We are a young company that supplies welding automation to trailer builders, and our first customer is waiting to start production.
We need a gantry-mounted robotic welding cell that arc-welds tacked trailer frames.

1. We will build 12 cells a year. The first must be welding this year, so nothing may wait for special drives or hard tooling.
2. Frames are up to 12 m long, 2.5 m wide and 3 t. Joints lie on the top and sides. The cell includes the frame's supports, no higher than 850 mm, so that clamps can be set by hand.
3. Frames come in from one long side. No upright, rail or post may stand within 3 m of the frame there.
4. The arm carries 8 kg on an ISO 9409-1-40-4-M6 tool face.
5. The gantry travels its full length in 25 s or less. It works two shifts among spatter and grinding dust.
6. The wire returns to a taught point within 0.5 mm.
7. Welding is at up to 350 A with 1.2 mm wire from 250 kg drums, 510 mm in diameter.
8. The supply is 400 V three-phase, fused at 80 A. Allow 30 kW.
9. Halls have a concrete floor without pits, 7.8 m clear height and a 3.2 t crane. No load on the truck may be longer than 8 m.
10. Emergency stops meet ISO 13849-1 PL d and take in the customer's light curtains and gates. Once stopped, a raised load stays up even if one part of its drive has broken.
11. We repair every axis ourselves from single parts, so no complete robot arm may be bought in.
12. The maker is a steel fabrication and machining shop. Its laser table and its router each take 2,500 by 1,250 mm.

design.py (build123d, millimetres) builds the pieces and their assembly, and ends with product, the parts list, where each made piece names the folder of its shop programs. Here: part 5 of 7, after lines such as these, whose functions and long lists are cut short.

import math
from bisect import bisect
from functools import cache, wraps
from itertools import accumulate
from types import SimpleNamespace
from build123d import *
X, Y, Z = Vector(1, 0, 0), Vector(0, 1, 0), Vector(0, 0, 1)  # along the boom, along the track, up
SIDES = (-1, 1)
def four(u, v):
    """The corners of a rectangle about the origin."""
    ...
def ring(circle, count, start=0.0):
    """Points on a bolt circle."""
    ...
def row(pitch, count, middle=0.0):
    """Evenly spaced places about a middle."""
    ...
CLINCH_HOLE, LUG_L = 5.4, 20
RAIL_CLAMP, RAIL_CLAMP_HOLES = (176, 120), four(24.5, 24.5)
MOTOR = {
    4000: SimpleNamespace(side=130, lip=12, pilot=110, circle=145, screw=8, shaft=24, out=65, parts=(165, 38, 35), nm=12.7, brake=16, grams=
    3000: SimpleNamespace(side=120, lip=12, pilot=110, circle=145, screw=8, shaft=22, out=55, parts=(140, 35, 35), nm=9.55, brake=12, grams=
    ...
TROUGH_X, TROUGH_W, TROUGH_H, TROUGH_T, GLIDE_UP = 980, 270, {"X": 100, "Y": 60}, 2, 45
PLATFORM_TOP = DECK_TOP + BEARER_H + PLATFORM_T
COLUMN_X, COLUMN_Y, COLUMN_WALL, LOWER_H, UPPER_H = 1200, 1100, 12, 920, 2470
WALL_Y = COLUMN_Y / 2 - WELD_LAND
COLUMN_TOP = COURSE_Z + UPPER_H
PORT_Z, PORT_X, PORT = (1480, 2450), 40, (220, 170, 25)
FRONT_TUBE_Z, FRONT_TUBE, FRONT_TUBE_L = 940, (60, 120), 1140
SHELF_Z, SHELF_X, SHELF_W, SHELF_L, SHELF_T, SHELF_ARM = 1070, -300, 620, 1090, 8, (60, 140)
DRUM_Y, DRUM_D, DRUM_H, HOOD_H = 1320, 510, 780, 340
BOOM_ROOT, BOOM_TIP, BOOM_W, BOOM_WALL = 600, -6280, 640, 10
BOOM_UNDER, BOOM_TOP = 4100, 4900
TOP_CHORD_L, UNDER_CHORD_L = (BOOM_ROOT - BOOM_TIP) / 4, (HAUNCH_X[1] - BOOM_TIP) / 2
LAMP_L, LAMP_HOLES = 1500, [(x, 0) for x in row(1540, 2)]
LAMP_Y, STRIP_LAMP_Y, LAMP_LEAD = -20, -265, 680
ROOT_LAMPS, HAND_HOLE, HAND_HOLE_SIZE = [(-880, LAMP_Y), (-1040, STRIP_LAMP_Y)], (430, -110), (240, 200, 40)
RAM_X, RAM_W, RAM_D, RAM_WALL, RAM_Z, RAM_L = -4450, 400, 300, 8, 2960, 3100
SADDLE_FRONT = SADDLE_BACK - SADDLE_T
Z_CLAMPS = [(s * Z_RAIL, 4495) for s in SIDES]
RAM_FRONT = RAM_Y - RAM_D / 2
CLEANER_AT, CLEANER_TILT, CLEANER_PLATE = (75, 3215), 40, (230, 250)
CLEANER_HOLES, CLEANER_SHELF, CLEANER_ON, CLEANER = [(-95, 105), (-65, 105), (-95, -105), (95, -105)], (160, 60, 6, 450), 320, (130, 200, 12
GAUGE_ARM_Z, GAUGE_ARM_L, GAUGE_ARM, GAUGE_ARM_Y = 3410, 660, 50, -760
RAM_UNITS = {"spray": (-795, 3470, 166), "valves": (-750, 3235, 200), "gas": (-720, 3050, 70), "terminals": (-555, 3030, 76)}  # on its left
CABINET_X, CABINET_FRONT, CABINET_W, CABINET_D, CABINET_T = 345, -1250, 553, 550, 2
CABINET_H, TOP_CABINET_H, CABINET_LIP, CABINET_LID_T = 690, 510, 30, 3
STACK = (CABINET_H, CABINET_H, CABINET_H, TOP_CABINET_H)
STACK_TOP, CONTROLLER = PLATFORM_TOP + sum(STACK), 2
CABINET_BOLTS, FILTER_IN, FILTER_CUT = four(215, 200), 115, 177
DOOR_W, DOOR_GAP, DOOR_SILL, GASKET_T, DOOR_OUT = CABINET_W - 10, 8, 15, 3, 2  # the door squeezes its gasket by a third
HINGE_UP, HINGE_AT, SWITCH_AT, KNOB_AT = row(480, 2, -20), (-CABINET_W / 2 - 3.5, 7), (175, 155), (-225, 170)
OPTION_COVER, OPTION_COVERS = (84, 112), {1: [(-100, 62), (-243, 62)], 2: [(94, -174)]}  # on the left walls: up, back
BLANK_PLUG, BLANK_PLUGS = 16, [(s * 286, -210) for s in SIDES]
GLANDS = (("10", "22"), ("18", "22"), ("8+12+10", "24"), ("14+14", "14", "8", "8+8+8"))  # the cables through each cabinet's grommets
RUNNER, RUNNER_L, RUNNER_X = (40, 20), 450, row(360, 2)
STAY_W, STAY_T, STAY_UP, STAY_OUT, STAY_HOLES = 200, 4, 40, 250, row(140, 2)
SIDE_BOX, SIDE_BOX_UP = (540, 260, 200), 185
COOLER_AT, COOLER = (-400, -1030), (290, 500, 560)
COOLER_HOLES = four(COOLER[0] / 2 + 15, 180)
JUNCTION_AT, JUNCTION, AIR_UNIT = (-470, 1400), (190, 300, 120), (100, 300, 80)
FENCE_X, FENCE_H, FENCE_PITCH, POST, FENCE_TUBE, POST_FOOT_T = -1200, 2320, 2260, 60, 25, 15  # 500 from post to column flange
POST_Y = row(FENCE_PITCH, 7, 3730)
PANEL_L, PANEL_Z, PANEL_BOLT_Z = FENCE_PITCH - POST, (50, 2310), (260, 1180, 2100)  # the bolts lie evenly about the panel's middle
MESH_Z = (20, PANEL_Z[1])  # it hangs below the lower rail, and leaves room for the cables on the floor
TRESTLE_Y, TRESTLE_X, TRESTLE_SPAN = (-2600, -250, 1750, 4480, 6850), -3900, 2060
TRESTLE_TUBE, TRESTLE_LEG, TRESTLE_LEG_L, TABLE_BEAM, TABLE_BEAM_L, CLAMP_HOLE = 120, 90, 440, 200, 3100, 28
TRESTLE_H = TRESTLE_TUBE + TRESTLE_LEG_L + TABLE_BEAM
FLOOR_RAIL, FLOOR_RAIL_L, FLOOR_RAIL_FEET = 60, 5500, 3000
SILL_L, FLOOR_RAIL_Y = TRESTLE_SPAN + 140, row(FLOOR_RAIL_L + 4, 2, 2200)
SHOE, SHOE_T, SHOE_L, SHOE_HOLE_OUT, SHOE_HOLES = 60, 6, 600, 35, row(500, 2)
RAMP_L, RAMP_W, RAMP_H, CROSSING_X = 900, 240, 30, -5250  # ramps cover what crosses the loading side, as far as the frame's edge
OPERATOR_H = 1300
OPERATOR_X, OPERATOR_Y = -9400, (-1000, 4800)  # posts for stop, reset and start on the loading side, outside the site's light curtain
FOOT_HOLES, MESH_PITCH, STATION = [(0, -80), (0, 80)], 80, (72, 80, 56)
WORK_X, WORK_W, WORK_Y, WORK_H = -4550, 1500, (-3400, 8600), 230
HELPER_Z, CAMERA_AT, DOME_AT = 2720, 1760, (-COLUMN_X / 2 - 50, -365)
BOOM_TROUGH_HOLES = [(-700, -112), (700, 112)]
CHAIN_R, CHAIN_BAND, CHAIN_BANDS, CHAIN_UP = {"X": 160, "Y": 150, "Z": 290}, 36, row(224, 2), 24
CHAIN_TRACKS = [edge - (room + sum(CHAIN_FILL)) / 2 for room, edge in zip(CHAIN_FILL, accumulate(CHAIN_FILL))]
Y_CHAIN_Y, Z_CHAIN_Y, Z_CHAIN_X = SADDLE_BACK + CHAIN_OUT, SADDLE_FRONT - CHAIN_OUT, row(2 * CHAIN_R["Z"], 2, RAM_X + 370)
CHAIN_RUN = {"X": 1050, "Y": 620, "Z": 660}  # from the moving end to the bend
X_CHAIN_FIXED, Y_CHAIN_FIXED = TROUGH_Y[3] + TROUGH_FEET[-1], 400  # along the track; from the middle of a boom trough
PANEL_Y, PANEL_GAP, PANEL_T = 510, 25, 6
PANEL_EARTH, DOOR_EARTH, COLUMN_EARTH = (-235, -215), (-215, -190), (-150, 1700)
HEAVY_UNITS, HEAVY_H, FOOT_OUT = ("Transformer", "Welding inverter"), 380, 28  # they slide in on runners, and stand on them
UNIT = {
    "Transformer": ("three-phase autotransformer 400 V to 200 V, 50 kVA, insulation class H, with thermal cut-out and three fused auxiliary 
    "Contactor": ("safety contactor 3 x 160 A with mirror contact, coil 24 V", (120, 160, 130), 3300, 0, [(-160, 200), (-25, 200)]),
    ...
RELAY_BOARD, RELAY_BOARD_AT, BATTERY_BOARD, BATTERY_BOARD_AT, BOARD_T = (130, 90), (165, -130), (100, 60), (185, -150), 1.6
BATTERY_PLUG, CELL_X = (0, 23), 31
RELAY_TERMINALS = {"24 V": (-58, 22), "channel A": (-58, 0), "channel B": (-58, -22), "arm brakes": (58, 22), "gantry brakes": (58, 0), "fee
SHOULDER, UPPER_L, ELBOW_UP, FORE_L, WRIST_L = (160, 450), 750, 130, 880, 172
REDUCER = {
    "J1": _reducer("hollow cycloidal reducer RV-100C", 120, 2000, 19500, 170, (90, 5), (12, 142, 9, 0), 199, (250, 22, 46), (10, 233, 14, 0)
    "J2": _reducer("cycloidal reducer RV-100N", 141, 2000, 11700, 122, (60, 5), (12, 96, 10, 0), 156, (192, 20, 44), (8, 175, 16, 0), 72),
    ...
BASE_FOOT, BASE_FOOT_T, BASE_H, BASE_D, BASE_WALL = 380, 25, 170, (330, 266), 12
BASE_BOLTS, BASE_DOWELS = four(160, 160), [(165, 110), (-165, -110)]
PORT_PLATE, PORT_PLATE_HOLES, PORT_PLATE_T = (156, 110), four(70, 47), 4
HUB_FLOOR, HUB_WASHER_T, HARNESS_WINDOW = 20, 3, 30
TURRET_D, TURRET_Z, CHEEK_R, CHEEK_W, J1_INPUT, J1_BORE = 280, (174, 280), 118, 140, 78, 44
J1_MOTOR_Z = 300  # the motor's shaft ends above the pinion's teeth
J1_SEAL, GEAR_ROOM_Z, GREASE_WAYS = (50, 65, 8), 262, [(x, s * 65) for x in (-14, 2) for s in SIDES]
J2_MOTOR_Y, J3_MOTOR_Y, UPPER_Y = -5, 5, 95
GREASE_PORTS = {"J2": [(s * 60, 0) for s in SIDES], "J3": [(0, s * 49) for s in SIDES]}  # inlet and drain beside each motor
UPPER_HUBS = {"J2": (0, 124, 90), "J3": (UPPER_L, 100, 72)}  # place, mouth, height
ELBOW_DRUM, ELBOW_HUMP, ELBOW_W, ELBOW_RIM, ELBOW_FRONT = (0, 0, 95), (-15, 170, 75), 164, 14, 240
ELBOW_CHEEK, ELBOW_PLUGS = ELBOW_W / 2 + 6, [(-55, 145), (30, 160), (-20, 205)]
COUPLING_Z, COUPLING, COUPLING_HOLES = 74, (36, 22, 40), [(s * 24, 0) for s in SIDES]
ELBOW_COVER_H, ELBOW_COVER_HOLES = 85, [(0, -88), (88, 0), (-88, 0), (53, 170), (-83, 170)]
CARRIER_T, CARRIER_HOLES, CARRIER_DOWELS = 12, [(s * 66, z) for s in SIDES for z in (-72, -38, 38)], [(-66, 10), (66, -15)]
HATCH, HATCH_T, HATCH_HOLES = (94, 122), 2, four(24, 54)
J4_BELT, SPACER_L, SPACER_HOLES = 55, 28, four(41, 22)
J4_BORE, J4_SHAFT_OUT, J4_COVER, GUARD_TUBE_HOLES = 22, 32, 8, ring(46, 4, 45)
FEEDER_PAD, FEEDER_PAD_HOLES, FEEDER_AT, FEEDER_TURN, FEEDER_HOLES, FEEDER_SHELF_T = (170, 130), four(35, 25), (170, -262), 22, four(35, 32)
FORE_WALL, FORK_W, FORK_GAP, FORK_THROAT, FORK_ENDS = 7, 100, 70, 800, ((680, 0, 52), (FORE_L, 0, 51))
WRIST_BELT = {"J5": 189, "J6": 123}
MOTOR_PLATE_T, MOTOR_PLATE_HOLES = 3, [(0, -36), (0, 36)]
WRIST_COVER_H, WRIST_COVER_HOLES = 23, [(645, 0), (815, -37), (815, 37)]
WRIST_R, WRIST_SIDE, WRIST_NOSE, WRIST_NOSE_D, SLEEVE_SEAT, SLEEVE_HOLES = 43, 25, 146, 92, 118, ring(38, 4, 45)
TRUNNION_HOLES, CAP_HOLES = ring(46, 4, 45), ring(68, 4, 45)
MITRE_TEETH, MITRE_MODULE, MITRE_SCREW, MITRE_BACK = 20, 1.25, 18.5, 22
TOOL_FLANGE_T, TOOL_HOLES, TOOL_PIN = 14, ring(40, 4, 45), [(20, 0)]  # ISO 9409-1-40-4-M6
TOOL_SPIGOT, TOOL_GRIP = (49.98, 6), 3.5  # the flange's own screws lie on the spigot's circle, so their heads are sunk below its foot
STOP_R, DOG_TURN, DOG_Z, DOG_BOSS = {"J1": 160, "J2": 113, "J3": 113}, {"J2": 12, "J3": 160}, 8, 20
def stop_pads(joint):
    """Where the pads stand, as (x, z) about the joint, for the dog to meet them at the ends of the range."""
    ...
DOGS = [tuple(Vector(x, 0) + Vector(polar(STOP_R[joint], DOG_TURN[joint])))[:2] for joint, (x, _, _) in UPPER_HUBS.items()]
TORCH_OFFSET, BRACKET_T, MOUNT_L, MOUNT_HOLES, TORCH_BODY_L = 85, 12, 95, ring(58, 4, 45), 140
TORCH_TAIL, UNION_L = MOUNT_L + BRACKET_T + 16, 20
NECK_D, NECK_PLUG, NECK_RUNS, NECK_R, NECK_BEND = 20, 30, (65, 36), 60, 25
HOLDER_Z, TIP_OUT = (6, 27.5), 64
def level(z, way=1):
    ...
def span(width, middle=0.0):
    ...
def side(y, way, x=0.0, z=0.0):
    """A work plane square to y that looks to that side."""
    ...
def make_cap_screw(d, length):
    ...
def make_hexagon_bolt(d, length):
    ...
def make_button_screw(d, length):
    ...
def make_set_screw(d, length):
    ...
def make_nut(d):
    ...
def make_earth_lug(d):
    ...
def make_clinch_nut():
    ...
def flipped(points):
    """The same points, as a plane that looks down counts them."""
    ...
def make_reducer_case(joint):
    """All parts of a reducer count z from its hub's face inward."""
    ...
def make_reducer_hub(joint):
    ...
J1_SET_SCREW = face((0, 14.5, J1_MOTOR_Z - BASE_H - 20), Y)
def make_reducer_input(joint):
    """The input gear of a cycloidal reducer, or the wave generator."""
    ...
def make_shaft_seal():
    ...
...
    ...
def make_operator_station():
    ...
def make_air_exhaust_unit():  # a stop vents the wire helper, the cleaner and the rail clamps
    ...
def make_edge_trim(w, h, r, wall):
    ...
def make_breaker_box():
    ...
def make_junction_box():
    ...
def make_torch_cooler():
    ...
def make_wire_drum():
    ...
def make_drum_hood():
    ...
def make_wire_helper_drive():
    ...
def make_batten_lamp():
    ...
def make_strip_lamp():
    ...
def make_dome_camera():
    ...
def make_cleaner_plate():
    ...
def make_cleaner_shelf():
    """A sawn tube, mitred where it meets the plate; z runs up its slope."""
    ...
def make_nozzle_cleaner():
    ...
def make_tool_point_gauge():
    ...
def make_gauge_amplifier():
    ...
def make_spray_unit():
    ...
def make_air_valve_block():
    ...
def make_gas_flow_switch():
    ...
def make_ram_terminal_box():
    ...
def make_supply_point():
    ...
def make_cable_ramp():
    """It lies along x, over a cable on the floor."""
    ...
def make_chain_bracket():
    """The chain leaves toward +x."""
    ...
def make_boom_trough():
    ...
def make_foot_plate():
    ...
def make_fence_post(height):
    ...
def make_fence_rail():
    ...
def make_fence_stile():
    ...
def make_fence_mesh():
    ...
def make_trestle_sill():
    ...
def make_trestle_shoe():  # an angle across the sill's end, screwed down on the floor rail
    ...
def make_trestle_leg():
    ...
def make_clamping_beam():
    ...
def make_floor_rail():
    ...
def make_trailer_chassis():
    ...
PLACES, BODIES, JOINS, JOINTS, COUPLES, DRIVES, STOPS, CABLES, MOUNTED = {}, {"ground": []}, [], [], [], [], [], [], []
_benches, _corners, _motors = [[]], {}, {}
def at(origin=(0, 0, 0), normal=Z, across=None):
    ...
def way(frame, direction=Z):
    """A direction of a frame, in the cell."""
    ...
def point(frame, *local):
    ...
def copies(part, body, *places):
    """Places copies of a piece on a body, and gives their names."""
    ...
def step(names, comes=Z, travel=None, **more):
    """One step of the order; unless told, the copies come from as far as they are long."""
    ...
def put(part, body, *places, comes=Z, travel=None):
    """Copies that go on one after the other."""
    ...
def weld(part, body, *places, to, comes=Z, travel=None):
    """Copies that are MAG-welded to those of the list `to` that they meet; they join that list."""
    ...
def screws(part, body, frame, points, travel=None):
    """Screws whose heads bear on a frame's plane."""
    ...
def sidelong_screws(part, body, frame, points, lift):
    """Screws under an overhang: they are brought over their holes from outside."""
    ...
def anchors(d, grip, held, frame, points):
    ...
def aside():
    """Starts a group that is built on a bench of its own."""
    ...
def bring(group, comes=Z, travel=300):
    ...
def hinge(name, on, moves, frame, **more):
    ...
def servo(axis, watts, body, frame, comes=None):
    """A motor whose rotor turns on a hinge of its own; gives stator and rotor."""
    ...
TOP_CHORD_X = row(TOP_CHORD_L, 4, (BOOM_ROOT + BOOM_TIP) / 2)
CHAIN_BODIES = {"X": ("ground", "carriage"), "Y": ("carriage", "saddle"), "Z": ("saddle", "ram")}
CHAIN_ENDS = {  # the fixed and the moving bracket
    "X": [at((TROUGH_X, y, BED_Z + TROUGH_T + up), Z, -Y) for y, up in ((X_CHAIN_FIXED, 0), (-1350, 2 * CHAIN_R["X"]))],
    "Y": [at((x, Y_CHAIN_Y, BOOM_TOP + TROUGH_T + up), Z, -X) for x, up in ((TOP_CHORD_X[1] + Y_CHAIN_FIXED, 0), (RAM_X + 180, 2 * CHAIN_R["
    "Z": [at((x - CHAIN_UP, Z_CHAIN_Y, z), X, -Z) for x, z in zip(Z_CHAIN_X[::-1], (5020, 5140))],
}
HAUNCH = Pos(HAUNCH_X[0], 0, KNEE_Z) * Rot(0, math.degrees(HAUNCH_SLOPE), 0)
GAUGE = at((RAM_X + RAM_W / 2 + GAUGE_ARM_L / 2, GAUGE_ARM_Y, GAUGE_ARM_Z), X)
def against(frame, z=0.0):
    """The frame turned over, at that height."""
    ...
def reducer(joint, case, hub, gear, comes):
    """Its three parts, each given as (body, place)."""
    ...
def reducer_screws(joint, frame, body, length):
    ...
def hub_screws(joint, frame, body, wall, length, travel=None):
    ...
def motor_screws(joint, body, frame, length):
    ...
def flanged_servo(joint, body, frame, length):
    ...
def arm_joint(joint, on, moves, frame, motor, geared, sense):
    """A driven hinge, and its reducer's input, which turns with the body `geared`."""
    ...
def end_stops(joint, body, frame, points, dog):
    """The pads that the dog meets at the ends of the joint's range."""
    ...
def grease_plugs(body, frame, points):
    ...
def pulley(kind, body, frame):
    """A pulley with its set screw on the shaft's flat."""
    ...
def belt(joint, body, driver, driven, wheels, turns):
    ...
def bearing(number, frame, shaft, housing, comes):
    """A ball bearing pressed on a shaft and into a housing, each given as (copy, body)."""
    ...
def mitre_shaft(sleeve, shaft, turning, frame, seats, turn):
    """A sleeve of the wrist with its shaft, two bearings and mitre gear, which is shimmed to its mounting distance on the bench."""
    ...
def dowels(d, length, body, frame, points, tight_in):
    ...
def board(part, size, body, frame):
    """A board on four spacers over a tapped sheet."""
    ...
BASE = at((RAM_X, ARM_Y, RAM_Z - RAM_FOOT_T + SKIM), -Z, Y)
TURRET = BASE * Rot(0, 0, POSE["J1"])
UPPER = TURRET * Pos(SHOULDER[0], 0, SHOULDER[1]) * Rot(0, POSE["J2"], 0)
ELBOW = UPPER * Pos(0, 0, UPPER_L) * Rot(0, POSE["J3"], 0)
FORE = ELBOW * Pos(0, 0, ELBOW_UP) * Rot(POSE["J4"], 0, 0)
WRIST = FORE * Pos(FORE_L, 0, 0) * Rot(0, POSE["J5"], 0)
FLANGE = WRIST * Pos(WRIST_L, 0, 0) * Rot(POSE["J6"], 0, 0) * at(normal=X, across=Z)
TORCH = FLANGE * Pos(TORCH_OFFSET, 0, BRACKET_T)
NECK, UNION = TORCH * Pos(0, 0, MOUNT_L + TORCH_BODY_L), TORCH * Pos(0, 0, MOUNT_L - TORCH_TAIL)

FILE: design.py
def lay_shoulder():
    put(make_turret(), "turret", TURRET)
    JOINS.append([*put(make_shaft_seal(), "turret", TURRET * Pos(0, 0, GEAR_ROOM_Z), comes=-way(BASE), travel=100), "Turret-1", "press"])
    screws(make_set_screw(10, 10), "turret", TURRET * Pos(0, 0, TURRET_Z[1] + 3), GREASE_WAYS)
    j1, j1_motor = BASE * Pos(0, 0, BASE_H), TURRET * at((-J1_INPUT, 0, J1_MOTOR_Z), -Z, -X)
    hub = copies(make_reducer_hub("J1"), "ram", j1)
    step(copies(make_reducer_case("J1"), "turret", TURRET * Pos(0, 0, BASE_H)) + hub, -way(BASE), 140)
    reducer_screws("J1", TURRET * Pos(0, 0, BASE_H), "turret", 40)
    aside()
    motor, gear = servo("J1", REDUCER["J1"].watts, "turret", j1_motor), TURRET * at((-J1_INPUT, 0, BASE_H), Z, -X)
    put(make_reducer_input("J1"), "J1 rotor", gear, comes=-way(BASE))
    screws(make_set_screw(4, 5), "J1 rotor", gear * J1_SET_SCREW.location, [(0, 0)])
    bring("J1 motor", way(BASE), 300)
    motor_screws("J1", "turret", j1_motor, 25)
    arm_joint("J1", "ram", "turret", j1, motor, "J1 rotor", 1)
    put(make_arm_base(), "ram", BASE, comes=-way(BASE))
    hub_screws("J1", j1, "ram", HUB_FLOOR, 40, 200)
    end_stops("J1", "ram", BASE * J1_PAD.location, [(0, 0)], "Turret-1")
    aside()
    port = BASE * PORT_PLANE.location
    put(make_connector_plate(), "ram", port)
    put(make_harness_socket(), "ram", port * Pos(0, 0, PORT_PLATE_T), comes=way(port))
    screws(make_cap_screw(3, 6), "ram", port * Pos(0, 0, PORT_PLATE_T + 3), four(22, 22))
    board(make_encoder_battery_board(), BATTERY_BOARD, "ram", against(port))
    bring("connector plate", way(port), 60)
    screws(make_cap_screw(5, 12), "ram", port * Pos(0, 0, PORT_PLATE_T), PORT_PLATE_HOLES)

    case, hub, j2_motor = TURRET * side(UPPER_Y, -1, *SHOULDER).location, UPPER * at((0, UPPER_Y, 0), -Y, Z), TURRET * at((SHOULDER[0], J2_MOTOR_Y, SHOULDER[1]), Y, -Z)
    reducer("J2", ("turret", case), ("upper arm", hub), ("J2 rotor", case * Rot(0, 0, -90)), -way(case))
    reducer_screws("J2", case, "turret", 40)
    arm_joint("J2", "turret", "upper arm", against(case), flanged_servo("J2", "turret", j2_motor, 25), "J2 rotor", 1)
    link = UPPER * at((0, UPPER_Y, 0), Y, Z)
    grease_plugs("turret", TURRET * side(J2_MOTOR_Y, -1, *SHOULDER).location, GREASE_PORTS["J2"])
    dogs = copies(make_cap_screw(12, 20), "upper arm", *[link * at((*dog, DOG_Z), -Z) for dog in DOGS])
    end_stops("J2", "turret", TURRET * J2_PADS.location, flipped(stop_pads("J2")), dogs[0])
    aside()
    put(make_upper_arm(), "upper arm", link)
    step(dogs, -way(link), 40)
    for hole in upper_arm_plugs():
        screws(make_set_screw(10, 10), "upper arm", link * hole.offset(-0.5).location, [(0, 0)])
    bring("upper arm", way(link), 100)
    put(make_hub_washer("J2"), "upper arm", against(hub, -HUB_FLOOR), comes=way(link), travel=100)
    hub_screws("J2", hub, "upper arm", HUB_FLOOR + HUB_WASHER_T, 40, 130)
    return link, dogs[1]


def lay_wrist():
    """Forearm, wrist and tool flange."""
    put(make_forearm(), "forearm", FORE)
    j4 = ELBOW * at((ELBOW_FRONT + CARRIER_T, 0, ELBOW_UP), X)
    case = FORE * at((ELBOW_FRONT + CARRIER_T, 0, 0), X)
    aside()
    reducer("J4", ("forearm", case), ("elbow", j4), ("J4 input", j4), -way(j4))
    cover = case * Pos(0, 0, REDUCER["J4"].length + J4_COVER)
    put(make_j4_guard_tube(), "forearm", cover, comes=way(cover))
    screws(make_cap_screw(3, 8), "forearm", cover * Pos(0, 0, 3), GUARD_TUBE_HOLES)
    bring("J4 reducer", -way(j4), 120)
    reducer_screws("J4", case, "forearm", 25)
    aside()
    put(make_wrist_housing(), "wrist", WRIST)
    for s in SIDES:
        grease_plugs("wrist", WRIST * level(s * WRIST_R, s).location, [(0, 0)])
    bring("wrist housing", way(FORE, X), 200)
    case, hub = FORE * side(WRIST_SIDE, 1, FORE_L).location, WRIST * side(WRIST_SIDE, 1).location
    reducer("J5", ("forearm", case), ("wrist", hub), ("J5 input", case), way(case))
    screws(make_cap_screw(4, 14), "forearm", case * Pos(0, 0, REDUCER["J5"].flange[2]), REDUCER["J5"].case_holes)
    hub_screws("J5", hub, "wrist", 7, 14, 100)
    hinge("J5 input", "forearm", "J5 input", case)

    across, along = WRIST * side(0, -1).location, WRIST * at(normal=X)
    gears = [mitre_shaft(make_wrist_trunnion(), make_j6_cross_shaft(), "J6 cross shaft", across, (23, 48), 0)]
    screws(make_cap_screw(3, 10), "wrist", across * Pos(0, 0, WRIST_SIDE + 5), TRUNNION_HOLES)
    cap = FORE * side(0, -1, FORE_L).location
    bearing(6805, across * Pos(0, 0, 38), ("Wrist trunnion-1", "wrist"), ("Bearing cap-1", "forearm"), way(across))
    put(make_bearing_cap(), "forearm", cap, comes=way(cap), travel=50)
    screws(make_cap_screw(4, 12), "forearm", cap * Pos(0, 0, 53.5), CAP_HOLES)
    gears += [mitre_shaft(make_j6_sleeve(), make_j6_drive_shaft(), "J6 input", along, (24, 117), 180 / MITRE_TEETH)]
    screws(make_cap_screw(3, 10), "wrist", along * Pos(0, 0, SLEEVE_SEAT + 4), SLEEVE_HOLES)
    COUPLES.append({"follows": "J6 cross shaft", "drive": "J6 input", "ratio": -1, "between": gears})
    case, hub = against(along, WRIST_L - TOOL_FLANGE_T), against(FLANGE, -TOOL_FLANGE_T)
    reducer("J6", ("wrist", case), ("flange", hub), ("J6 input", case * Rot(0, 0, -180 / MITRE_TEETH)), way(along))
    reducer_screws("J6", case, "wrist", 16)
    put(make_tool_flange(), "flange", FLANGE * Pos(0, 0, -TOOL_FLANGE_T), comes=way(along))
    hub_screws("J6", hub, "flange", TOOL_GRIP, 10)

    for joint, s, turns, on, moves, axis in (("J5", 1, "J5 input", "forearm", "wrist", WRIST * at(normal=Y)), ("J6", -1, "J6 cross shaft", "wrist", "flange", FLANGE)):
        cheek = FORE * side(s * FORK_W / 2, s, FORE_L - WRIST_BELT[joint]).location
        aside()
        put(make_wrist_motor_plate(), "forearm", cheek)
        motor = servo(joint, REDUCER[joint].watts, "forearm", cheek)
        screws(make_cap_screw(3, 8), "forearm", cheek * Pos(0, 0, MOTOR_PLATE_T), ring(MOTOR[100].circle, 4, 45))
        driver, driven = cheek * Pos(0, 0, 12.5), (FORE * side(0, 1, FORE_L).location if s > 0 else across) * Pos(0, 0, FORK_W / 2 + 12.5)
        wheels = [pulley("Wrist", f"{joint} rotor", driver)]
        bring(f"{joint} motor", way(cheek), 120)
        screws(make_cap_screw(4, 12), "forearm", cheek * Pos(0, 0, MOTOR_PLATE_T), MOTOR_PLATE_HOLES)
        belt(joint, "forearm", driver, driven, wheels + [pulley("Wrist", turns, driven)], turns)
        arm_joint(joint, on, moves, axis, motor, f"{joint} input", -1)
        put(make_wrist_cover(), "forearm", FORE * side(s * FORK_W / 2, s, FORE_L).location, comes=way(cheek))
        screws(make_cap_screw(4, 12), "forearm", FORE * side(s * (FORK_W / 2 + 4), s).location, WRIST_COVER_HOLES)
    return j4


def lay_elbow(link, dog):
    aside()
    put(make_elbow_housing(), "elbow", ELBOW)
    case, hub = ELBOW * side(UPPER_Y, -1).location, UPPER * at((0, UPPER_Y, UPPER_L), -Y, Z)
    reducer("J3", ("elbow", case), ("upper arm", hub), ("J3 rotor", case), -way(case))
    reducer_screws("J3", case, "elbow", 40)
    arm_joint("J3", "upper arm", "elbow", against(case), flanged_servo("J3", "elbow", ELBOW * side(J3_MOTOR_Y, 1).location, 16), "J3 rotor", -1)
    grease_plugs("elbow", ELBOW * side(J3_MOTOR_Y, -1).location, GREASE_PORTS["J3"])
    screws(make_set_screw(10, 10), "elbow", ELBOW * side(ELBOW_CHEEK - 0.5, 1).location, flipped(ELBOW_PLUGS))
    end_stops("J3", "elbow", ELBOW * J3_PADS.location, flipped(stop_pads("J3")), dog)
    coupling = ELBOW * COUPLING_SEAT.location
    put(make_harness_coupling(), "elbow", coupling, comes=way(coupling), travel=100)
    screws(make_cap_screw(4, 10), "elbow", coupling * Pos(0, 0, 3), COUPLING_HOLES, 110)
    front = ELBOW * at((ELBOW_FRONT, 0, ELBOW_UP), X)
    dowels(6, 16, "elbow", front * Pos(0, 0, -8), CARRIER_DOWELS, "Elbow housing-1")
    bring("elbow", way(case), 60)
    put(make_hub_washer("J3"), "upper arm", against(hub, -HUB_FLOOR), comes=way(link), travel=100)
    hub_screws("J3", hub, "upper arm", HUB_FLOOR + HUB_WASHER_T, 35, 110)
    for joint, (x, mouth, height) in UPPER_HUBS.items():
        put(make_hub_cap(joint), "upper arm", link * Pos(x, 0, height), comes=way(link))
        screws(make_cap_screw(4, 12), "upper arm", link * Pos(x, 0, height + 4), ring(mouth + 16, 4, 45))

    aside()
    j4 = lay_wrist()
    put(make_j4_carrier(), "elbow", front, comes=-way(front), travel=50)
    hub_screws("J4", j4, "elbow", CARRIER_T, 20)
    hinge("J4 input", "elbow", "J4 input", j4)
    driven, holder = against(front, -13), front * Pos(0, -J4_BELT, -SPACER_L - MOTOR_PLATE_T)
    wheel = pulley("J4 input", "J4 input", driven)
    screws(make_spacer(4, SPACER_L), "elbow", against(front * Pos(0, -J4_BELT)), SPACER_HOLES)
    aside()
    put(make_j4_motor_plate(), "elbow", holder)
    motor = servo("J4", 200, "elbow", holder)
    screws(make_cap_screw(4, 10), "elbow", holder * Pos(0, 0, MOTOR_PLATE_T), ring(MOTOR[200].circle, 4, 45))
    driver = front * Pos(0, -J4_BELT, -13)
    wheels = [pulley("J4 motor", "J4 rotor", driver), wheel]
    bring("J4 motor", -way(front), 60)
    screws(make_cap_screw(4, 40), "elbow", against(holder), SPACER_HOLES)
    belt("J4", "elbow", driver, driven, wheels, "J4 input")
    arm_joint("J4", "elbow", "forearm", j4, motor, "J4 input", 1)
    bring("forearm", way(front), 200)
    sidelong_screws(make_cap_screw(6, 25), "elbow", j4, CARRIER_HOLES, 32)
    cover, hatch = ELBOW * side(-ELBOW_W / 2, -1).location, ELBOW * HATCH_SEAT.location
    put(make_belt_hatch(), "elbow", hatch, comes=way(hatch))
    screws(make_button_screw(4, 10), "elbow", hatch * Pos(0, 0, HATCH_T), HATCH_HOLES)
    put(make_elbow_cover(), "elbow", cover, comes=way(cover))
    screws(make_cap_screw(4, 12), "elbow", cover * Pos(0, 0, 4), ELBOW_COVER_HOLES, 110)
    screws(make_servo_lamp(), "elbow", ELBOW * LAMP_SEAT.location, [(0, 0)])


def lay_torch():
    put(make_feeder_bracket(), "elbow", ELBOW * FEEDER_SHELF, comes=-way(ELBOW, Y))
    screws(make_cap_screw(6, 16), "elbow", ELBOW * side(-ELBOW_W / 2 - FEEDER_SHELF_T, -1, *FEEDER_PAD).location, FEEDER_PAD_HOLES)
    put(make_wire_feeder(), "elbow", ELBOW * FEEDER, comes=way(ELBOW), travel=220)
    screws(make_cap_screw(6, 16), "elbow", against(ELBOW * FEEDER, -FEEDER_SHELF_T), FEEDER_HOLES)
    dowels(6, 16, "flange", FLANGE * Pos(0, 0, -8), TOOL_PIN, "Tool flange-1")
    aside()
    put(make_torch_bracket(), "flange", FLANGE)
    put(make_collision_mount(), "flange", TORCH, comes=way(TORCH))
    screws(make_cap_screw(5, 20), "flange", against(TORCH, -BRACKET_T), MOUNT_HOLES)
    bring("torch mount", way(TORCH), 40)
    screws(make_cap_screw(6, 20), "flange", FLANGE * Pos(0, 0, BRACKET_T), TOOL_HOLES)
    put(make_torch_body(), "flange", TORCH * Pos(0, 0, MOUNT_L), comes=way(TORCH), travel=TORCH_TAIL + 20)
    put(make_torch_cable_union(), "flange", UNION, comes=-way(TORCH), travel=20)
    screws(make_set_screw(6, 10), "flange", TORCH * at((24.98, 0, MOUNT_L - 12), X), [(0, 0)])
    aside()
    end = NECK * NECK_END
    put(make_torch_neck(), "flange", NECK)
    put(make_tip_holder(), "flange", end, comes=way(end), travel=50)
    screws(make_contact_tip(), "flange", end * Pos(0, 0, HOLDER_Z[1]), [(0, 0)])
    put(make_gas_nozzle(), "flange", end, comes=way(end), travel=90)
    bring("torch neck", way(TORCH), 2 * NECK_PLUG)
    screws(make_set_screw(6, 10), "flange", NECK * at((NECK_D / 2 + 9.98, 0, -NECK_PLUG / 2), X), [(0, 0)])


def lay_arm():
    aside()
    lay_elbow(*lay_shoulder())
    dowels(8, 24, "ram", against(BASE, 12), flipped(BASE_DOWELS), "Arm base-1")
    bring("arm", -Z, 100)
    sidelong_screws(make_cap_screw(16, 45), "ram", BASE * Pos(0, 0, BASE_FOOT_T), BASE_BOLTS, 55)
    lay_torch()


def earth_screw(frame, length):
    put(make_earth_lug(6), "carriage", frame, comes=way(frame))
    screws(make_cap_screw(6, length), "carriage", frame * Pos(0, 0, 1), [(0, 0)])


def fit(part, body, frame, height, travel=None):
    """A bought unit, screwed on by its two ears."""
    put(part, body, frame, comes=way(frame), travel=travel)
    screws(make_cap_screw(6, 12), body, frame * Pos(0, 0, 3), ears(height), travel)


CABINETS = [at((CABINET_X, CABINET_FRONT, PLATFORM_TOP + k * CABINET_H + height / 2), -Y) for k, height in enumerate(STACK)]
CABINET_SIDE, CABINET_FAR_SIDE = [at((s * CABINET_W / 2, 0, -CABINET_D / 2), X * s) for s in SIDES]
FANS = [front * CABINET_FAR_SIDE * Pos(*filter_places(height)[1]) for front, height in zip(CABINETS, STACK)]
PANEL_LUGS = [front * Pos(*PANEL_EARTH, -PANEL_Y) for front in CABINETS]
DOOR_LUGS = [front * at((*DOOR_EARTH, DOOR_OUT), -Z, Y) for front in CABINETS]
COLUMN_LUG = at((COLUMN_EARTH[0], -WALL_Y, COLUMN_EARTH[1]), -Y, -X)
RELAY_SEAT, BATTERY_SEAT = CABINETS[CONTROLLER] * Pos(*RELAY_BOARD_AT, -PANEL_Y), CABINETS[3] * Pos(*BATTERY_BOARD_AT, -PANEL_Y)
HINGES = [CABINETS[CONTROLLER] * Pos(HINGE_AT[0], y, HINGE_AT[1]) for y in HINGE_UP]


def snap(part, wall, frame, points):
    JOINS.extend([name, wall, "snap"] for name in screws(part, "carriage", frame, points))


def lay_cabinet(k):
    front, height, box = CABINETS[k], STACK[k], []
    floor, inside = at((CABINET_X, CABINET_FRONT + CABINET_D / 2, front.position.Z - height / 2)), height / 2 - CABINET_LID_T
    aside()
    weld(make_cabinet_floor(), "carriage", floor, to=box)
    left, right = [weld(wall, "carriage", front, to=box)[0] for wall in (make_cabinet_left_wall(k + 1), make_cabinet_right_wall(height))]
    for s, wall in [(1, right)] if k == CONTROLLER else zip(SIDES, (left, right)):
        nuts = screws(make_clinch_nut(), "carriage", against(front, -CABINET_T), [(u, v) for u, v in door_holes(height) if u * s > 0], 200)
        JOINS.extend([nut, wall, "press"] for nut in nuts)
    if any(UNIT[name][3] == k for name in HEAVY_UNITS):
        weld(make_unit_runner(), "carriage", *[front * Pos(x, RUNNER[1] / 2 - inside, RUNNER_L / 2 - PANEL_Y) for x in RUNNER_X], to=box[:1])
    weld(make_mounting_panel(height), "carriage", front * Pos(0, 0, -PANEL_Y - PANEL_T), to=box, travel=height)
    weld(make_cabinet_floor() if k < 3 else make_cabinet_roof(), "carriage", floor * Pos(0, 0, height - CABINET_LID_T), to=box)
    weld(make_door_sill(), "carriage", *[front * at((0, s * (inside - DOOR_SILL / 2), -DOOR_SILL / 2), X) for s in SIDES], to=[box[0], box[-1]], comes=-Y)
    if k == CONTROLLER:
        weld(make_door_hinge_pin(), "carriage", *HINGES, to=[left], comes=-X)
        snap(make_blanking_plug(), left, front * CABINET_SIDE, BLANK_PLUGS)
    for cables, place in zip(GLANDS[k], cabinet_glands(height)):
        snap(make_cable_grommet(cables), left, front * CABINET_SIDE, [place])
    if k in OPTION_COVERS:
        snap(make_option_cover(), left, front * CABINET_SIDE, OPTION_COVERS[k])
    for part, place in zip((make_cabinet_filter(), make_cabinet_fan()), filter_places(height)):
        snap(part, right, front * CABINET_FAR_SIDE, [place])
    earth_screw(PANEL_LUGS[k], 8)
    bring(f"cabinet {k + 1}", Z, 60)
    screws(make_hexagon_bolt(8, 16), "carriage", floor * Pos(0, 0, CABINET_LID_T), CABINET_BOLTS)
    if k:
        screws(make_nut(8), "carriage", against(floor, -CABINET_LID_T), CABINET_BOLTS)


def lay_door(k, part):
    """The controller's door hangs on hinges and is shut by two lever screws; the others are screwed on."""
    back, holes, leaf = CABINETS[k] * Pos(0, 0, DOOR_OUT), door_holes(STACK[k], k == CONTROLLER), []
    outside = back * Pos(0, 0, CABINET_T)
    aside()
    door, = weld(part, "carriage", back, to=leaf)
    if k == CONTROLLER:
        weld(make_door_hinge_socket(), "carriage", *HINGES, to=leaf, comes=-Y)
        screws(make_controller_switch(), "carriage", outside, [SWITCH_AT])
        screws(make_ring_nut(), "carriage", against(back), flipped([SWITCH_AT]), 60)
    if k == 0:
        screws(make_door_knob(), "carriage", outside, [KNOB_AT])
        screws(make_nut(6), "carriage", against(back), flipped([KNOB_AT]))
    screws(make_button_screw(4, 8), "carriage", outside, [DOOR_EARTH])
    put(make_earth_lug(4), "carriage", DOOR_LUGS[k], comes=Y, travel=20)
    screws(make_nut(4), "carriage", DOOR_LUGS[k] * Pos(0, 0, 1), [(0, 0)])
    JOINS.append([*put(make_door_gasket(STACK[k]), "carriage", back, comes=Y), door, "glue"])
    if k == CONTROLLER:
        bring(f"door {k + 1}", Z, 25)
        screws(make_door_latch(), "carriage", outside, holes)
    else:
        bring(f"door {k + 1}", -Y, 80)
        screws(make_button_screw(4, 10), "carriage", outside, holes)


def lay_cabinets():
    for k in range(len(STACK)):
        lay_cabinet(k)
    stay, holes = at((CABINET_X, -WALL_Y, STACK_TOP), Z, -Y), [(STAY_OUT, y) for y in STAY_HOLES]
    put(make_cabinet_stay(), "carriage", stay)
    screws(make_hexagon_bolt(8, 16), "carriage", stay * at((STAY_T, 0, STAY_UP), X), [(y, 0) for y in STAY_HOLES])
    screws(make_hexagon_bolt(8, 16), "carriage", stay * Pos(0, 0, STAY_T), holes)
    screws(make_nut(8), "carriage", against(stay, -CABINET_LID_T), holes)
    breaker = at(point(CABINETS[1] * CABINET_SIDE, SIDE_BOX_UP, 0, 0), -X, -Y)
    fit(make_breaker_box(), "carriage", breaker, SIDE_BOX[1])
    screws(make_nut(6), "carriage", against(breaker, -CABINET_T), ears(SIDE_BOX[1]))
    for name, (_, (_, h, d), _, k, places) in UNIT.items():
        for place in places:
            frame = CABINETS[k] * Pos(*place, -PANEL_Y)
            put(make_cabinet_unit(name), "carriage", frame, comes=-Y, travel=CABINET_D)
            screws(make_cap_screw(6, 12), "carriage", frame * Pos(0, 0, 3), unit_ears(name), CABINET_D)
            if name in HEAVY_UNITS:
                screws(make_hexagon_bolt(8, 16), "carriage", frame * side(4 - h / 2, 1).location, [(x, -d - FOOT_OUT) for x in RUNNER_X])
    board(make_brake_relay_board(), RELAY_BOARD, "carriage", RELAY_SEAT)
    board(make_encoder_battery_board(), BATTERY_BOARD, "carriage", BATTERY_SEAT)
    for k, door in enumerate((make_transformer_door(), make_cabinet_door(), make_controller_door(), make_top_cabinet_door())):
        lay_door(k, door)
    put(make_torch_cooler(), "carriage", at((*COOLER_AT, PLATFORM_TOP)), travel=60)
    screws(make_button_screw(8, 12), "carriage", at((*COOLER_AT, PLATFORM_TOP + 4)), COOLER_HOLES)


AIR_SEAT, COLUMN_STATION = at((JUNCTION_AT[0], WALL_Y, JUNCTION_AT[1]), Y, -X), at((COLUMN_X / 2, 0, FRONT_TUBE_Z), X)
CLEANER_BACK = at((RAM_X + CLEANER_AT[0], RAM_FRONT, CLEANER_AT[1]), -Y)
CLEANER_SLOPE = CLEANER_BACK * Pos(30, 30, SHELF_T) * Rot(-CLEANER_TILT, 0, 0)


def lay_fittings():
    trims = copies(make_edge_trim(*PORT, COLUMN_WALL), "carriage", *[at((PORT_X, y, z), -Y) for y in (COLUMN_WALL - WALL_Y, WALL_Y) for z in PORT_Z])
    trims += copies(make_edge_trim(*HAND_HOLE_SIZE, BOOM_WALL), "carriage", Pos(*HAND_HOLE) * at((TOP_CHORD_X[3], 0, BOOM_TOP - BOOM_WALL)))
    _benches[-1].append({"put": trims, "in_place": "wound"})  # the strip is pushed on round the edge
    earth_screw(COLUMN_LUG, 12)
    fit(make_junction_box(), "carriage", at((JUNCTION_AT[0], -WALL_Y, JUNCTION_AT[1]), -Y), JUNCTION[1])
    fit(make_air_exhaust_unit(), "carriage", AIR_SEAT, AIR_UNIT[1])
    fit(make_stop_station(), "carriage", COLUMN_STATION, STATION[1])
    fit(make_wire_helper_drive(), "carriage", at((JUNCTION_AT[0], WALL_Y, HELPER_Z), Y), 106)
    put(make_wire_drum(), "carriage", at((SHELF_X, DRUM_Y, SHELF_Z + SHELF_T)), travel=60)
    put(make_drum_hood(), "carriage", at((SHELF_X, DRUM_Y, SHELF_Z + SHELF_T + DRUM_H)), travel=100)
    JOINS.extend([["Wire drum-1", "Drum shelf-1", "rests"], ["Drum hood-1", "Wire drum-1", "rests"]])
    for lamp, (x, y) in zip((make_batten_lamp(), make_strip_lamp()), ROOT_LAMPS):
        for place, comes in ((HAUNCH * at((x, y, 0), -Z), -X), (at((BOOM_TIP + UNDER_CHORD_L, y, BOOM_UNDER), -Z), -Z)):
            put(lamp, "carriage", place, comes=comes, travel=100)
            screws(make_cap_screw(6, 12), "carriage", place * Pos(0, 0, 3), LAMP_HOLES, 20)
    screws(make_dome_camera(), "carriage", at((*DOME_AT, COLUMN_TOP), -Z), [(0, 0)])
    screws(make_dome_camera(), "carriage", HAUNCH * at((-CAMERA_AT, LAMP_Y, 0), -Z), [(0, 0)])
    for part, (y, z, height) in zip((make_spray_unit(), make_air_valve_block(), make_gas_flow_switch(), make_ram_terminal_box()), RAM_UNITS.values()):
        fit(part, "ram", at((RAM_X - RAM_W / 2, y, z), -X, -Y), height)
    aside()
    bracket = []
    weld(make_cleaner_plate(), "ram", CLEANER_BACK, to=bracket)
    weld(make_cleaner_shelf(), "ram", CLEANER_SLOPE, to=bracket, comes=-Y)
    bring("cleaner bracket", -Y)
    screws(make_button_screw(8, 16), "ram", CLEANER_BACK * Pos(0, 0, SHELF_T), CLEANER_HOLES, 20)
    fit(make_nozzle_cleaner(), "ram", CLEANER_SLOPE * at((0, CLEANER_SHELF[1] / 2, CLEANER_ON), Y), CLEANER[1], travel=40)
    for s, part in zip(SIDES, (make_gauge_amplifier(), make_tool_point_gauge())):
        fit(part, "ram", GAUGE * at((0, s * GAUGE_ARM / 2, GAUGE_ARM_L / 2 - 70), Y * s), 70)
    for x in TOP_CHORD_X[:3]:
        put(make_boom_trough(), "carriage", at((x, Y_CHAIN_Y, BOOM_TOP), Z, Y))
        screws(make_button_screw(8, 12), "carriage", at((x, Y_CHAIN_Y, BOOM_TOP + TROUGH_T)), BOOM_TROUGH_HOLES)
    for axis, ends in CHAIN_ENDS.items():
        for body, end in zip(CHAIN_BODIES[axis], ends):
            put(make_chain_bracket(), body, end, comes=way(end), travel=70)
            screws(make_button_screw(8, 16), body, end * Pos(0, 0, 4), [(0, y) for y in CHAIN_BANDS])


STATION_Z = PANEL_BOLT_Z[1] - STATION[1] / 2 - 12

STATIONS = [at((FENCE_X, y + s * POST / 2, STATION_Z), Y * s) for s, y in zip(SIDES, (POST_Y[0], POST_Y[-1]))]
OPERATOR_STATIONS = [at((OPERATOR_X - POST / 2, y, STATION_Z), -X, -Y) for y in OPERATOR_Y]


def lay_floor():
    for k, foot in enumerate([at((FENCE_X, y, 0)) for y in POST_Y] + [at((OPERATOR_X, y, 0), Z, Y) for y in OPERATOR_Y]):
        aside()
        post = []
        MOUNTED.extend(weld(make_foot_plate(), "ground", foot, to=post))
        height = FENCE_H if k < len(POST_Y) else OPERATOR_H
        weld(make_fence_post(height), "ground", foot * Pos(0, 0, POST_FOOT_T + height / 2), to=post)
        bring(f"post {k + 1}")
        anchors(12, POST_FOOT_T, post[0], foot, FOOT_HOLES)
    for part, stations in ((make_stop_station(), STATIONS), (make_operator_station(), OPERATOR_STATIONS)):
        for station in stations:
            fit(part, "ground", station, STATION[1])
    for k, y in enumerate(POST_Y[1:]):
        aside()
        panel, middle = [], Vector(FENCE_X, y - FENCE_PITCH / 2, sum(PANEL_Z) / 2)
        weld(make_fence_stile(), "ground", at(middle), to=panel)
        weld(make_fence_rail(), "ground", *[at((FENCE_X, middle.Y, z), Y) for z in PANEL_Z], to=panel, comes=-X)
        weld(make_fence_stile(), "ground", *[at(middle + Y * s * (PANEL_L - FENCE_TUBE) / 2, Z, X * s) for s in SIDES], to=panel, comes=-X)
        weld(make_fence_mesh(), "ground", at((FENCE_X + FENCE_TUBE / 2, middle.Y, sum(MESH_Z) / 2), X), to=panel, comes=X)
        bring(f"fence panel {k + 1}", X)  # from the track's side, as the mesh hangs down behind the anchors
        for s in SIDES:
            screws(make_cap_screw(6, 8), "ground", at(middle + Y * s * (PANEL_L / 2 - 2), -Y * s), [(0, z - middle.Z) for z in PANEL_BOLT_Z])
    rails = span(SILL_L + 2 * SHOE_HOLE_OUT, TRESTLE_X)
    for x in rails:
        for y in FLOOR_RAIL_Y:
            aside()
            rail, feet = [], [at((x, along, 0), Z, Y) for along in span(FLOOR_RAIL_FEET, y)]
            MOUNTED.extend(weld(make_foot_plate(), "ground", *feet, to=rail))
            weld(make_floor_rail(), "ground", at((x, y, POST_FOOT_T + FLOOR_RAIL / 2), -Y), to=rail)
            bring(rail[-1].lower())
            for held, foot in zip(rail, feet):
                anchors(12, POST_FOOT_T, held, foot, FOOT_HOLES)
    beams = []
    for k, y in enumerate(TRESTLE_Y):
        aside()
        trestle = []
        weld(make_trestle_sill(), "ground", at((TRESTLE_X, y, TRESTLE_TUBE / 2), X), to=trestle)
        weld(make_trestle_shoe(), "ground", *[at((TRESTLE_X + s * SILL_L / 2, y, POST_FOOT_T + FLOOR_RAIL), -Y * s, X * s) for s in SIDES], to=trestle)
        weld(make_trestle_leg(), "ground", *[at((x, y, TRESTLE_TUBE + TRESTLE_LEG_L / 2)) for x in span(TRESTLE_SPAN, TRESTLE_X)], to=trestle)
        beams += weld(make_clamping_beam(), "ground", at((TRESTLE_X, y, TRESTLE_H - TABLE_BEAM / 2), X), to=trestle)
        bring(f"trestle {k + 1}", Z, 100)
        screws(make_hexagon_bolt(8, 16), "ground", at((0, y, POST_FOOT_T + FLOOR_RAIL + SHOE_T)), [(x, along) for x in rails for along in SHOE_HOLES])
    work, = put(make_trailer_chassis(), "ground", at((WORK_X, sum(WORK_Y) / 2, TRESTLE_H)), travel=100)
    JOINS.extend([work, beam, "rests"] for beam in beams)  # its clamps are left off


# ---------------------------------------------------------------- cables and hoses

CELL, SADDLE, EARTH = Location(), Pos(RAM_X, 0, 0), "#8fae2a plastic"
SPRAY, VALVES, GAS, TERMINALS = [at((RAM_X - RAM_W / 2, y, z), -X, -Y) for y, z, _ in RAM_UNITS.values()]


def via(body, frame, *points, r=None):
    """Corners of a cable's way, rounded to four diameters or to r; with r=0 it hangs in a curve through the points."""
    return [(body, point(frame, *p), r) for p in points]


def fixed(*points):
    return via("carriage", CELL, *points)


def cable(d, route, finish="black rubber"):
    legs = [b[1] - a[1] for a, b in zip(route, route[1:])]
    through = [[*route[0][:2], legs[0].normalized()]]
    for k, ((body, corner, r), before, after) in enumerate(zip(route[1:], legs, legs[1:])):
        a, b = before.normalized(), after.normalized()
        room = min(before.length / (2 if k else 1.05), after.length / (2 if after is not legs[-1] else 1.05))
        reach = min((4 * d if r is None else r) * math.tan(math.radians(a.get_angle(b)) / 2), room)
        for spot, heading in ((corner - a * reach, a), (corner + b * reach, b)) if reach > 1 else ((corner, (a + b).normalized()),):
            if (spot - through[-1][1]).length > 1:
                through.append([body, spot, heading])
    CABLES.append({"d": d, "finish": finish, "through": through + [[*route[-1][:2], legs[-1].normalized()]]})


def beside(route, u, v):
    """The way of one strand of a bundle."""
    ways = [(b[1] - a[1]).normalized() for a, b in zip(route, route[1:])]
    off, strand = Plane((0, 0, 0), z_dir=ways[0]).from_local_coords((u, v)), []
    for (body, corner, r), a, b in zip(route, [ways[0], *ways], [*ways, ways[-1]]):
        off -= a * (off.dot(a + b) / a.dot(a + b))
        strand.append((body, corner + off, r))
        off -= b * off.dot(b)
    return strand


def plug(axis, encoder=False, out=70):
    """Into a motor's socket for power and brake, or for its encoder."""
    body, frame, m = _motors[axis]
    x, z = (0.6 * m.side, -sum(m.parts[:2]) - 11) if encoder else (0.68 * m.side, 0.2 * m.side - m.parts[0])
    return via(body, frame, (x + out, 0, z), (x, 0, z)) if out else via(body, frame, (x - 8, -70, z), (x - 8, -9 if encoder else -0.15 * m.side, z))


def lug(frame, out):
    """Down to an earth lug, and into its barrel."""
    return via("carriage", frame, (0, LUG_L + 30, out), (0, LUG_L + 30, 3.5), (0, LUG_L, 3.5))


def chain(axis, across, start=0):
    """Through an energy chain, from its fixed to its moving end."""
    (still, moving), (first, last), r = CHAIN_BODIES[axis], CHAIN_ENDS[axis], CHAIN_R[axis]
    drop = (first.position - last.position).dot(way(last))
    bend = via(moving, last, *[(CHAIN_RUN[axis] + r, across, CHAIN_UP + z) for z in (drop, 0)], r=r)
    return via(still, first, (start, across, CHAIN_UP), r=0) + bend + via(moving, last, (start, across, CHAIN_UP), r=0)


def unit_frame(name, copy=0):
    return CABINETS[UNIT[name][3]] * Pos(*UNIT[name][4][copy], -PANEL_Y)


def terminal(name, x, copy=0):
    _, h, d = UNIT[name][1]
    return point(unit_frame(name, copy), x, 22 - h / 2, d + 12)


def outlet(name, gland, copy=0, bore=0, out=130):
    """From the nearest face of a cabinet's unit, out through a bore of one of its grommets."""
    (w, h, _), k, unit = UNIT[name][1], UNIT[name][3], unit_frame(name, copy).position
    up, back = cabinet_glands(STACK[k])[gland]
    end = point(CABINETS[k] * CABINET_SIDE, up, back + gland_bores(GLANDS[k][gland])[bore][1], out)
    if abs(end.Z - unit.Z) < h / 2:
        return fixed((unit.X - w / 2, end.Y, end.Z), end)
    return fixed((unit.X, end.Y, unit.Z + math.copysign(h / 2, up)), (unit.X, end.Y, end.Z), end)


def port(k, x, z, y):
    """In through a port in the column's near side, as far as y."""
    return fixed((PORT_X + x, -WALL_Y - 95, PORT_Z[k] + z), (PORT_X + x, y, PORT_Z[k] + z))


def to_saddle(track, k, x, z):
    """In at a port, up the column, out of the boom's hand hole, and along one of the tracks of its chain."""
    across, hole = CHAIN_TRACKS[track], TOP_CHORD_X[3] + HAND_HOLE[0]
    y, top = HAND_HOLE[1] - across, BOOM_TOP + CHAIN_UP
    climb = fixed((hole, y, BOOM_TOP + 90), (hole - 350, y, top), (hole - 1000, Y_CHAIN_Y - across, top))
    return port(k, x, z, y) + climb + chain("Y", across) + via("saddle", CHAIN_ENDS["Y"][1], (across - 480, across, CHAIN_UP))


def to_ram(track, y):
    """On through the ram's chain, and down the ram's right side."""
    across, x = CHAIN_TRACKS[track], RAM_W / 2 + 22
    lead = via("saddle", CHAIN_ENDS["Z"][0], (-330, across, CHAIN_UP - across), (-90, across, CHAIN_UP))
    return lead + chain("Z", across) + via("ram", CHAIN_ENDS["Z"][1], (2 * across - 200, across, CHAIN_UP)) + via("ram", SADDLE, (x + 60, RAM_FRONT - 40, 5400), (x, y, 5200), (x, y, 3540))


def wire_supply():
    for axis in CHAIN_ENDS:
        for across in CHAIN_BANDS:  # the chain's links are drawn as two plain side bands
            cable(CHAIN_BAND, chain(axis, across, 54), "black plastic")
    floor, arm = CHAIN_ENDS["X"]
    source = at((TROUGH_X + 520, X_CHAIN_FIXED + 420, 0))
    MOUNTED.extend(put(make_supply_point(), "ground", source))  # its floor screws are left off
    into_chain = lambda across, back: via("ground", floor, (-back, across, CHAIN_UP)) + chain("X", across)  # from under the raised trough
    hall = lambda across: via("ground", source, (-120, -across, floor.position.Z + CHAIN_UP)) + into_chain(across, 420 - across)
    under_track = lambda d, y, across, back: via("ground", floor, (y, -2500, d / 2 - floor.position.Z), (y, -240, d / 2 - floor.position.Z), (-back, -200, CHAIN_UP)) + into_chain(across, back)
    round_front = lambda across, x: via("carriage", arm, (-170 - across, across, CHAIN_UP)) + fixed((740, -1170 + across, 520), (740, 0.8 * across - 1330, 720), (x, 0.8 * across - 1330, 720))
    breaker = point(CABINETS[1] * CABINET_SIDE, SIDE_BOX_UP - SIDE_BOX[1] / 2, 0, SIDE_BOX[2] / 2)
    cable(28, hall(0) + round_front(0, breaker.X) + fixed(breaker + Vector(0, -170, -400), breaker - Y * 170))
    cable(22, outlet("Transformer", 1) + fixed(breaker - Z * 250, breaker))
    cooler = Vector(COOLER_AT[0] + COOLER[0] / 2, COOLER_AT[1], PLATFORM_TOP)
    cable(6, fixed(breaker + Vector(0, SIDE_BOX[0] / 2, 180), breaker + Vector(0, SIDE_BOX[0] / 2 + 50, 180)) + lug(COLUMN_LUG, 60), EARTH)
    supply = outlet("Transformer", 0)
    cable(10, supply + fixed((cooler.X, supply[-1][1].Y, supply[-1][1].Z)))
    to_work = via("ground", Pos(0, X_CHAIN_FIXED + 700, 0), (WORK_X + WORK_W / 2 + 4, 0, TRESTLE_H + 120), (-3100, 0, TRESTLE_H + 120), (-2400, 0, 9))
    cable(18, to_work + under_track(18, -255, -30, 400) + round_front(-30, -120) + outlet("Welding inverter", 0, out=190)[::-1])

    round_ram = lambda y, z, x, low: via("ram", SADDLE, (RAM_W / 2 + 22, y, z), (RAM_W / 2 + 22, RAM_FRONT - 14, z), (x, RAM_FRONT - 14, z), (x, RAM_FRONT - 14, low))
    climb = lambda x: fixed((x, -WALL_Y - 120, 1000))
    cable(8, hall(-60) + round_front(-60, -170) + climb(-170) + to_saddle(10, 0, 25, -60) + to_ram(10, -755) + round_ram(-755, 3465, -130, 3130) + via("ram", GAS, (160, -15, 20), (30, -15, 20)))
    helper = at((JUNCTION_AT[0] + 45, WALL_Y + 22, HELPER_Z), X)
    from_helper = lambda z, x: via("carriage", helper, (0, z, 0), (0, z, 80)) + fixed((PORT_X + x, WALL_Y + 80, PORT_Z[1] + 60))
    air = lambda *points: via("carriage", AIR_SEAT, *points)
    cable(8, hall(60) + round_front(60, -190) + climb(-190) + port(0, 45, -60, WALL_Y + 40) + air((-AIR_UNIT[0] / 2, 20, 40)))
    cable(8, air((0, AIR_UNIT[1] / 2, 22), (0, 300, 22), (-125, 600, 22)) + from_helper(-20, 0)[1::-1])
    up_boom = from_helper(20, 40) + to_saddle(11, 1, 40, 60)[1:]
    cable(8, up_boom + to_ram(11, -775) + round_ram(-775, 3480, -150, 3300) + via("ram", VALVES, (130, 20, 25), (32, 20, 25)))
    (left, low), (right, _), y, top = *Z_CLAMPS, SADDLE_FRONT - 14, RAIL_CLAMP[0] / 2
    tee = via("saddle", CHAIN_ENDS["Y"][1], (0, CHAIN_TRACKS[11], CHAIN_UP), (0, CHAIN_TRACKS[11], 100))
    cable(6, tee + via("saddle", SADDLE, (240, y + 10, 5300), (240, y + 10, low + top + 40), (right + 40, y + 10, low + top + 40), (right + 40, y, low + top)))
    cable(6, via("saddle", SADDLE, (right - 50, y, low + top), (right - 50, y, low + top + 40), (left + 50, y, low + top + 40), (left + 50, y, low + top)))

    conduit = lambda route: cable(12, route, "zinc steel")  # both channels of the stop circuit, in steel tube on the floor
    down = lambda station, x: via("ground", station, (-STATION[0] / 2, 0, x), (-65 - x, 0, x)) + via("ground", CELL, (FENCE_X - 65 - x, point(station, 0, 0, x).Y, 6))
    foot = lambda station, x: via("ground", station, (x, -STATION[1] / 2, 28), (x, 6 - STATION_Z, 28))
    conduit(down(STATIONS[1], 36) + down(STATIONS[0], 36)[::-1])
    near, far = [point(station, 70, 0, 0).Y for station in OPERATOR_STATIONS]  # where they cross the loading side
    conduit(down(STATIONS[0], 16) + via("ground", CELL, (CROSSING_X, point(STATIONS[0], 0, 0, 16).Y, 6), (CROSSING_X, near, 6)) + foot(OPERATOR_STATIONS[0], 70)[::-1])
    conduit(foot(OPERATOR_STATIONS[0], -70) + foot(OPERATOR_STATIONS[1], 90)[::-1])
    inlet = outlet("Safety controller", 0, out=260)[:0:-1]
    safety = terminal("Safety controller", 40)
    onward = fixed((CABINET_X + 240, inlet[0][1].Y - 80, inlet[0][1].Z), (CABINET_X + 240, safety.Y - 50, safety.Z - 100), safety - Y * 50, safety)
    ramps = [at((x, y, 0)) for y in (near, far) for x in row(RAMP_L, 4, OPERATOR_X + 120 + 2 * RAMP_L)]
    ramps += [at((OPERATOR_X - 58, y, 0), Z, Y) for y in row(RAMP_L, 6, sum(OPERATOR_Y) / 2)]
    MOUNTED.extend(put(make_cable_ramp(), "ground", *ramps))  # their floor screws are left off
    on_floor = foot(OPERATOR_STATIONS[1], 70) + via("ground", CELL, (CROSSING_X, far, 4), (CROSSING_X, X_CHAIN_FIXED + 230, 4))  # armoured cable
    cable(8, on_floor + under_track(8, -230, 30, 440) + round_front(30, inlet[0][1].X) + inlet + onward)


def jumper(d, y, a, b):
    """A lead between two terminals of the stack, dressed in the plane y; from one cabinet to the next it passes the windows in their floors."""
    reach = 135 if abs(a.Z - b.Z) > 420 else CABINET_W
    dressed = lambda p: (CABINET_X + max(-reach, min(reach, p.X - CABINET_X)), y, p.Z)
    cable(d, fixed(a, dressed(a), dressed(b), b))


def wire_cabinets():
    relay = {name: point(RELAY_SEAT, *place, 8 + BOARD_T) for name, place in RELAY_TERMINALS.items()}
    front, back = CABINET_FRONT + 40, CABINET_FRONT + 190  # the planes in which they are dressed
    for x in row(14, 3):  # three cores of 50 mm2
        jumper(12, back - 20, terminal("Transformer", x - 180), terminal("Contactor", x - 30))
        jumper(12, back + 110 + x, terminal("Contactor", x + 18), terminal("Contactor", -x - 30, 1))
        jumper(12, back + 110 + x, terminal("Contactor", x + 18, 1), terminal("Breaker bank", -x - 54))
    jumper(22, front, terminal("Breaker bank", -20), terminal("Welding inverter", 110))
    jumper(20, front, terminal("Breaker bank", 2), terminal("Arm amplifier", 60))
    for copy, d in enumerate((12, 12, 14)):
        jumper(d, front + 12 * copy - 6, terminal("Breaker bank", 24 + 18 * copy), terminal("Axis amplifier", 28, copy))
        before = lambda x, first: terminal("Axis amplifier", x, copy + 1) if copy < 2 else first
        y = front + 45 if copy == 2 else back + 60
        jumper(6, y, before(-32, terminal("Processor unit", 14)), terminal("Axis amplifier", 12, copy))  # drive bus
        jumper(6, y - 8, before(-24, relay["gantry brakes"]), terminal("Axis amplifier", 4, copy))
        jumper(4, back + 40, before(-16, point(BATTERY_SEAT, *BATTERY_PLUG, 8 + BOARD_T)), terminal("Axis amplifier", -6, copy))
    for d, y, a, b in (
        (8, back + 70, terminal("Braking resistor", 0), terminal("Axis amplifier", 20, 2)),
        (10, back + 10, terminal("Axis amplifier", 20, 2), terminal("Axis amplifier", 20, 1)),  # DC link
        (10, back + 25, terminal("Axis amplifier", 20, 1), terminal("Axis amplifier", 20)),
        (8, front + 16, terminal("Transformer", 100), terminal("Power supply", -22)),
        (6, front + 30, terminal("Power supply", -8), terminal("Processor unit", 0)),
        (6, front + 38, terminal("Power supply", 4), terminal("Safety controller", 30)),
        (6, front + 46, terminal("Power supply", 16), relay["24 V"]),
        (6, front + 30, terminal("Processor unit", -14), terminal("Welding inverter", 20)),
        (6, back + 20, terminal("Processor unit", -28), terminal("Arm amplifier", 84)),
        (6, back + 50, terminal("Processor unit", 28), terminal("Safety controller", -40)),
        (5, back + 70, point(CABINETS[CONTROLLER], *SWITCH_AT, DOOR_OUT + CABINET_T - 45), terminal("Safety controller", 20)),
        (6, front + 12, terminal("Safety controller", -30), terminal("Contactor", 46)),
        (6, front + 20, terminal("Safety controller", -20), terminal("Contactor", 46, 1)),
        (5, back + 140, terminal("Safety controller", -10), relay["channel A"]),
        (5, back + 130, terminal("Safety controller", 0), relay["channel B"]),
        (5, back + 140, terminal("Safety controller", 10), relay["feedback"]),
        (6, back - 20, terminal("Arm amplifier", -20), relay["arm brakes"]),
    ):
        jumper(d, y, a, b)
    fans = [point(fan, 0, 84, -25) for fan in FANS]
    for a, b in zip([terminal("Transformer", 170), *fans], fans):
        jumper(5, front + 8, a, b)
    source, riser = terminal("Transformer", -130), CABINET_X - 142
    for k, (panel, door) in enumerate(zip(PANEL_LUGS, DOOR_LUGS)):
        end = lug(panel, 440)
        if k:
            start = lug(PANEL_LUGS[k - 1], 440)[::-1]
            cable(6, start + fixed((riser, front, start[0][1].Z + 90), (riser, front, end[0][1].Z - 30)) + end, EARTH)
        else:
            cable(6, fixed(source, (source.X, front, source.Z), (end[0][1].X, front, end[0][1].Z)) + end, EARTH)
        cable(4, lug(panel, 430)[::-1] + lug(door, 60), EARTH)
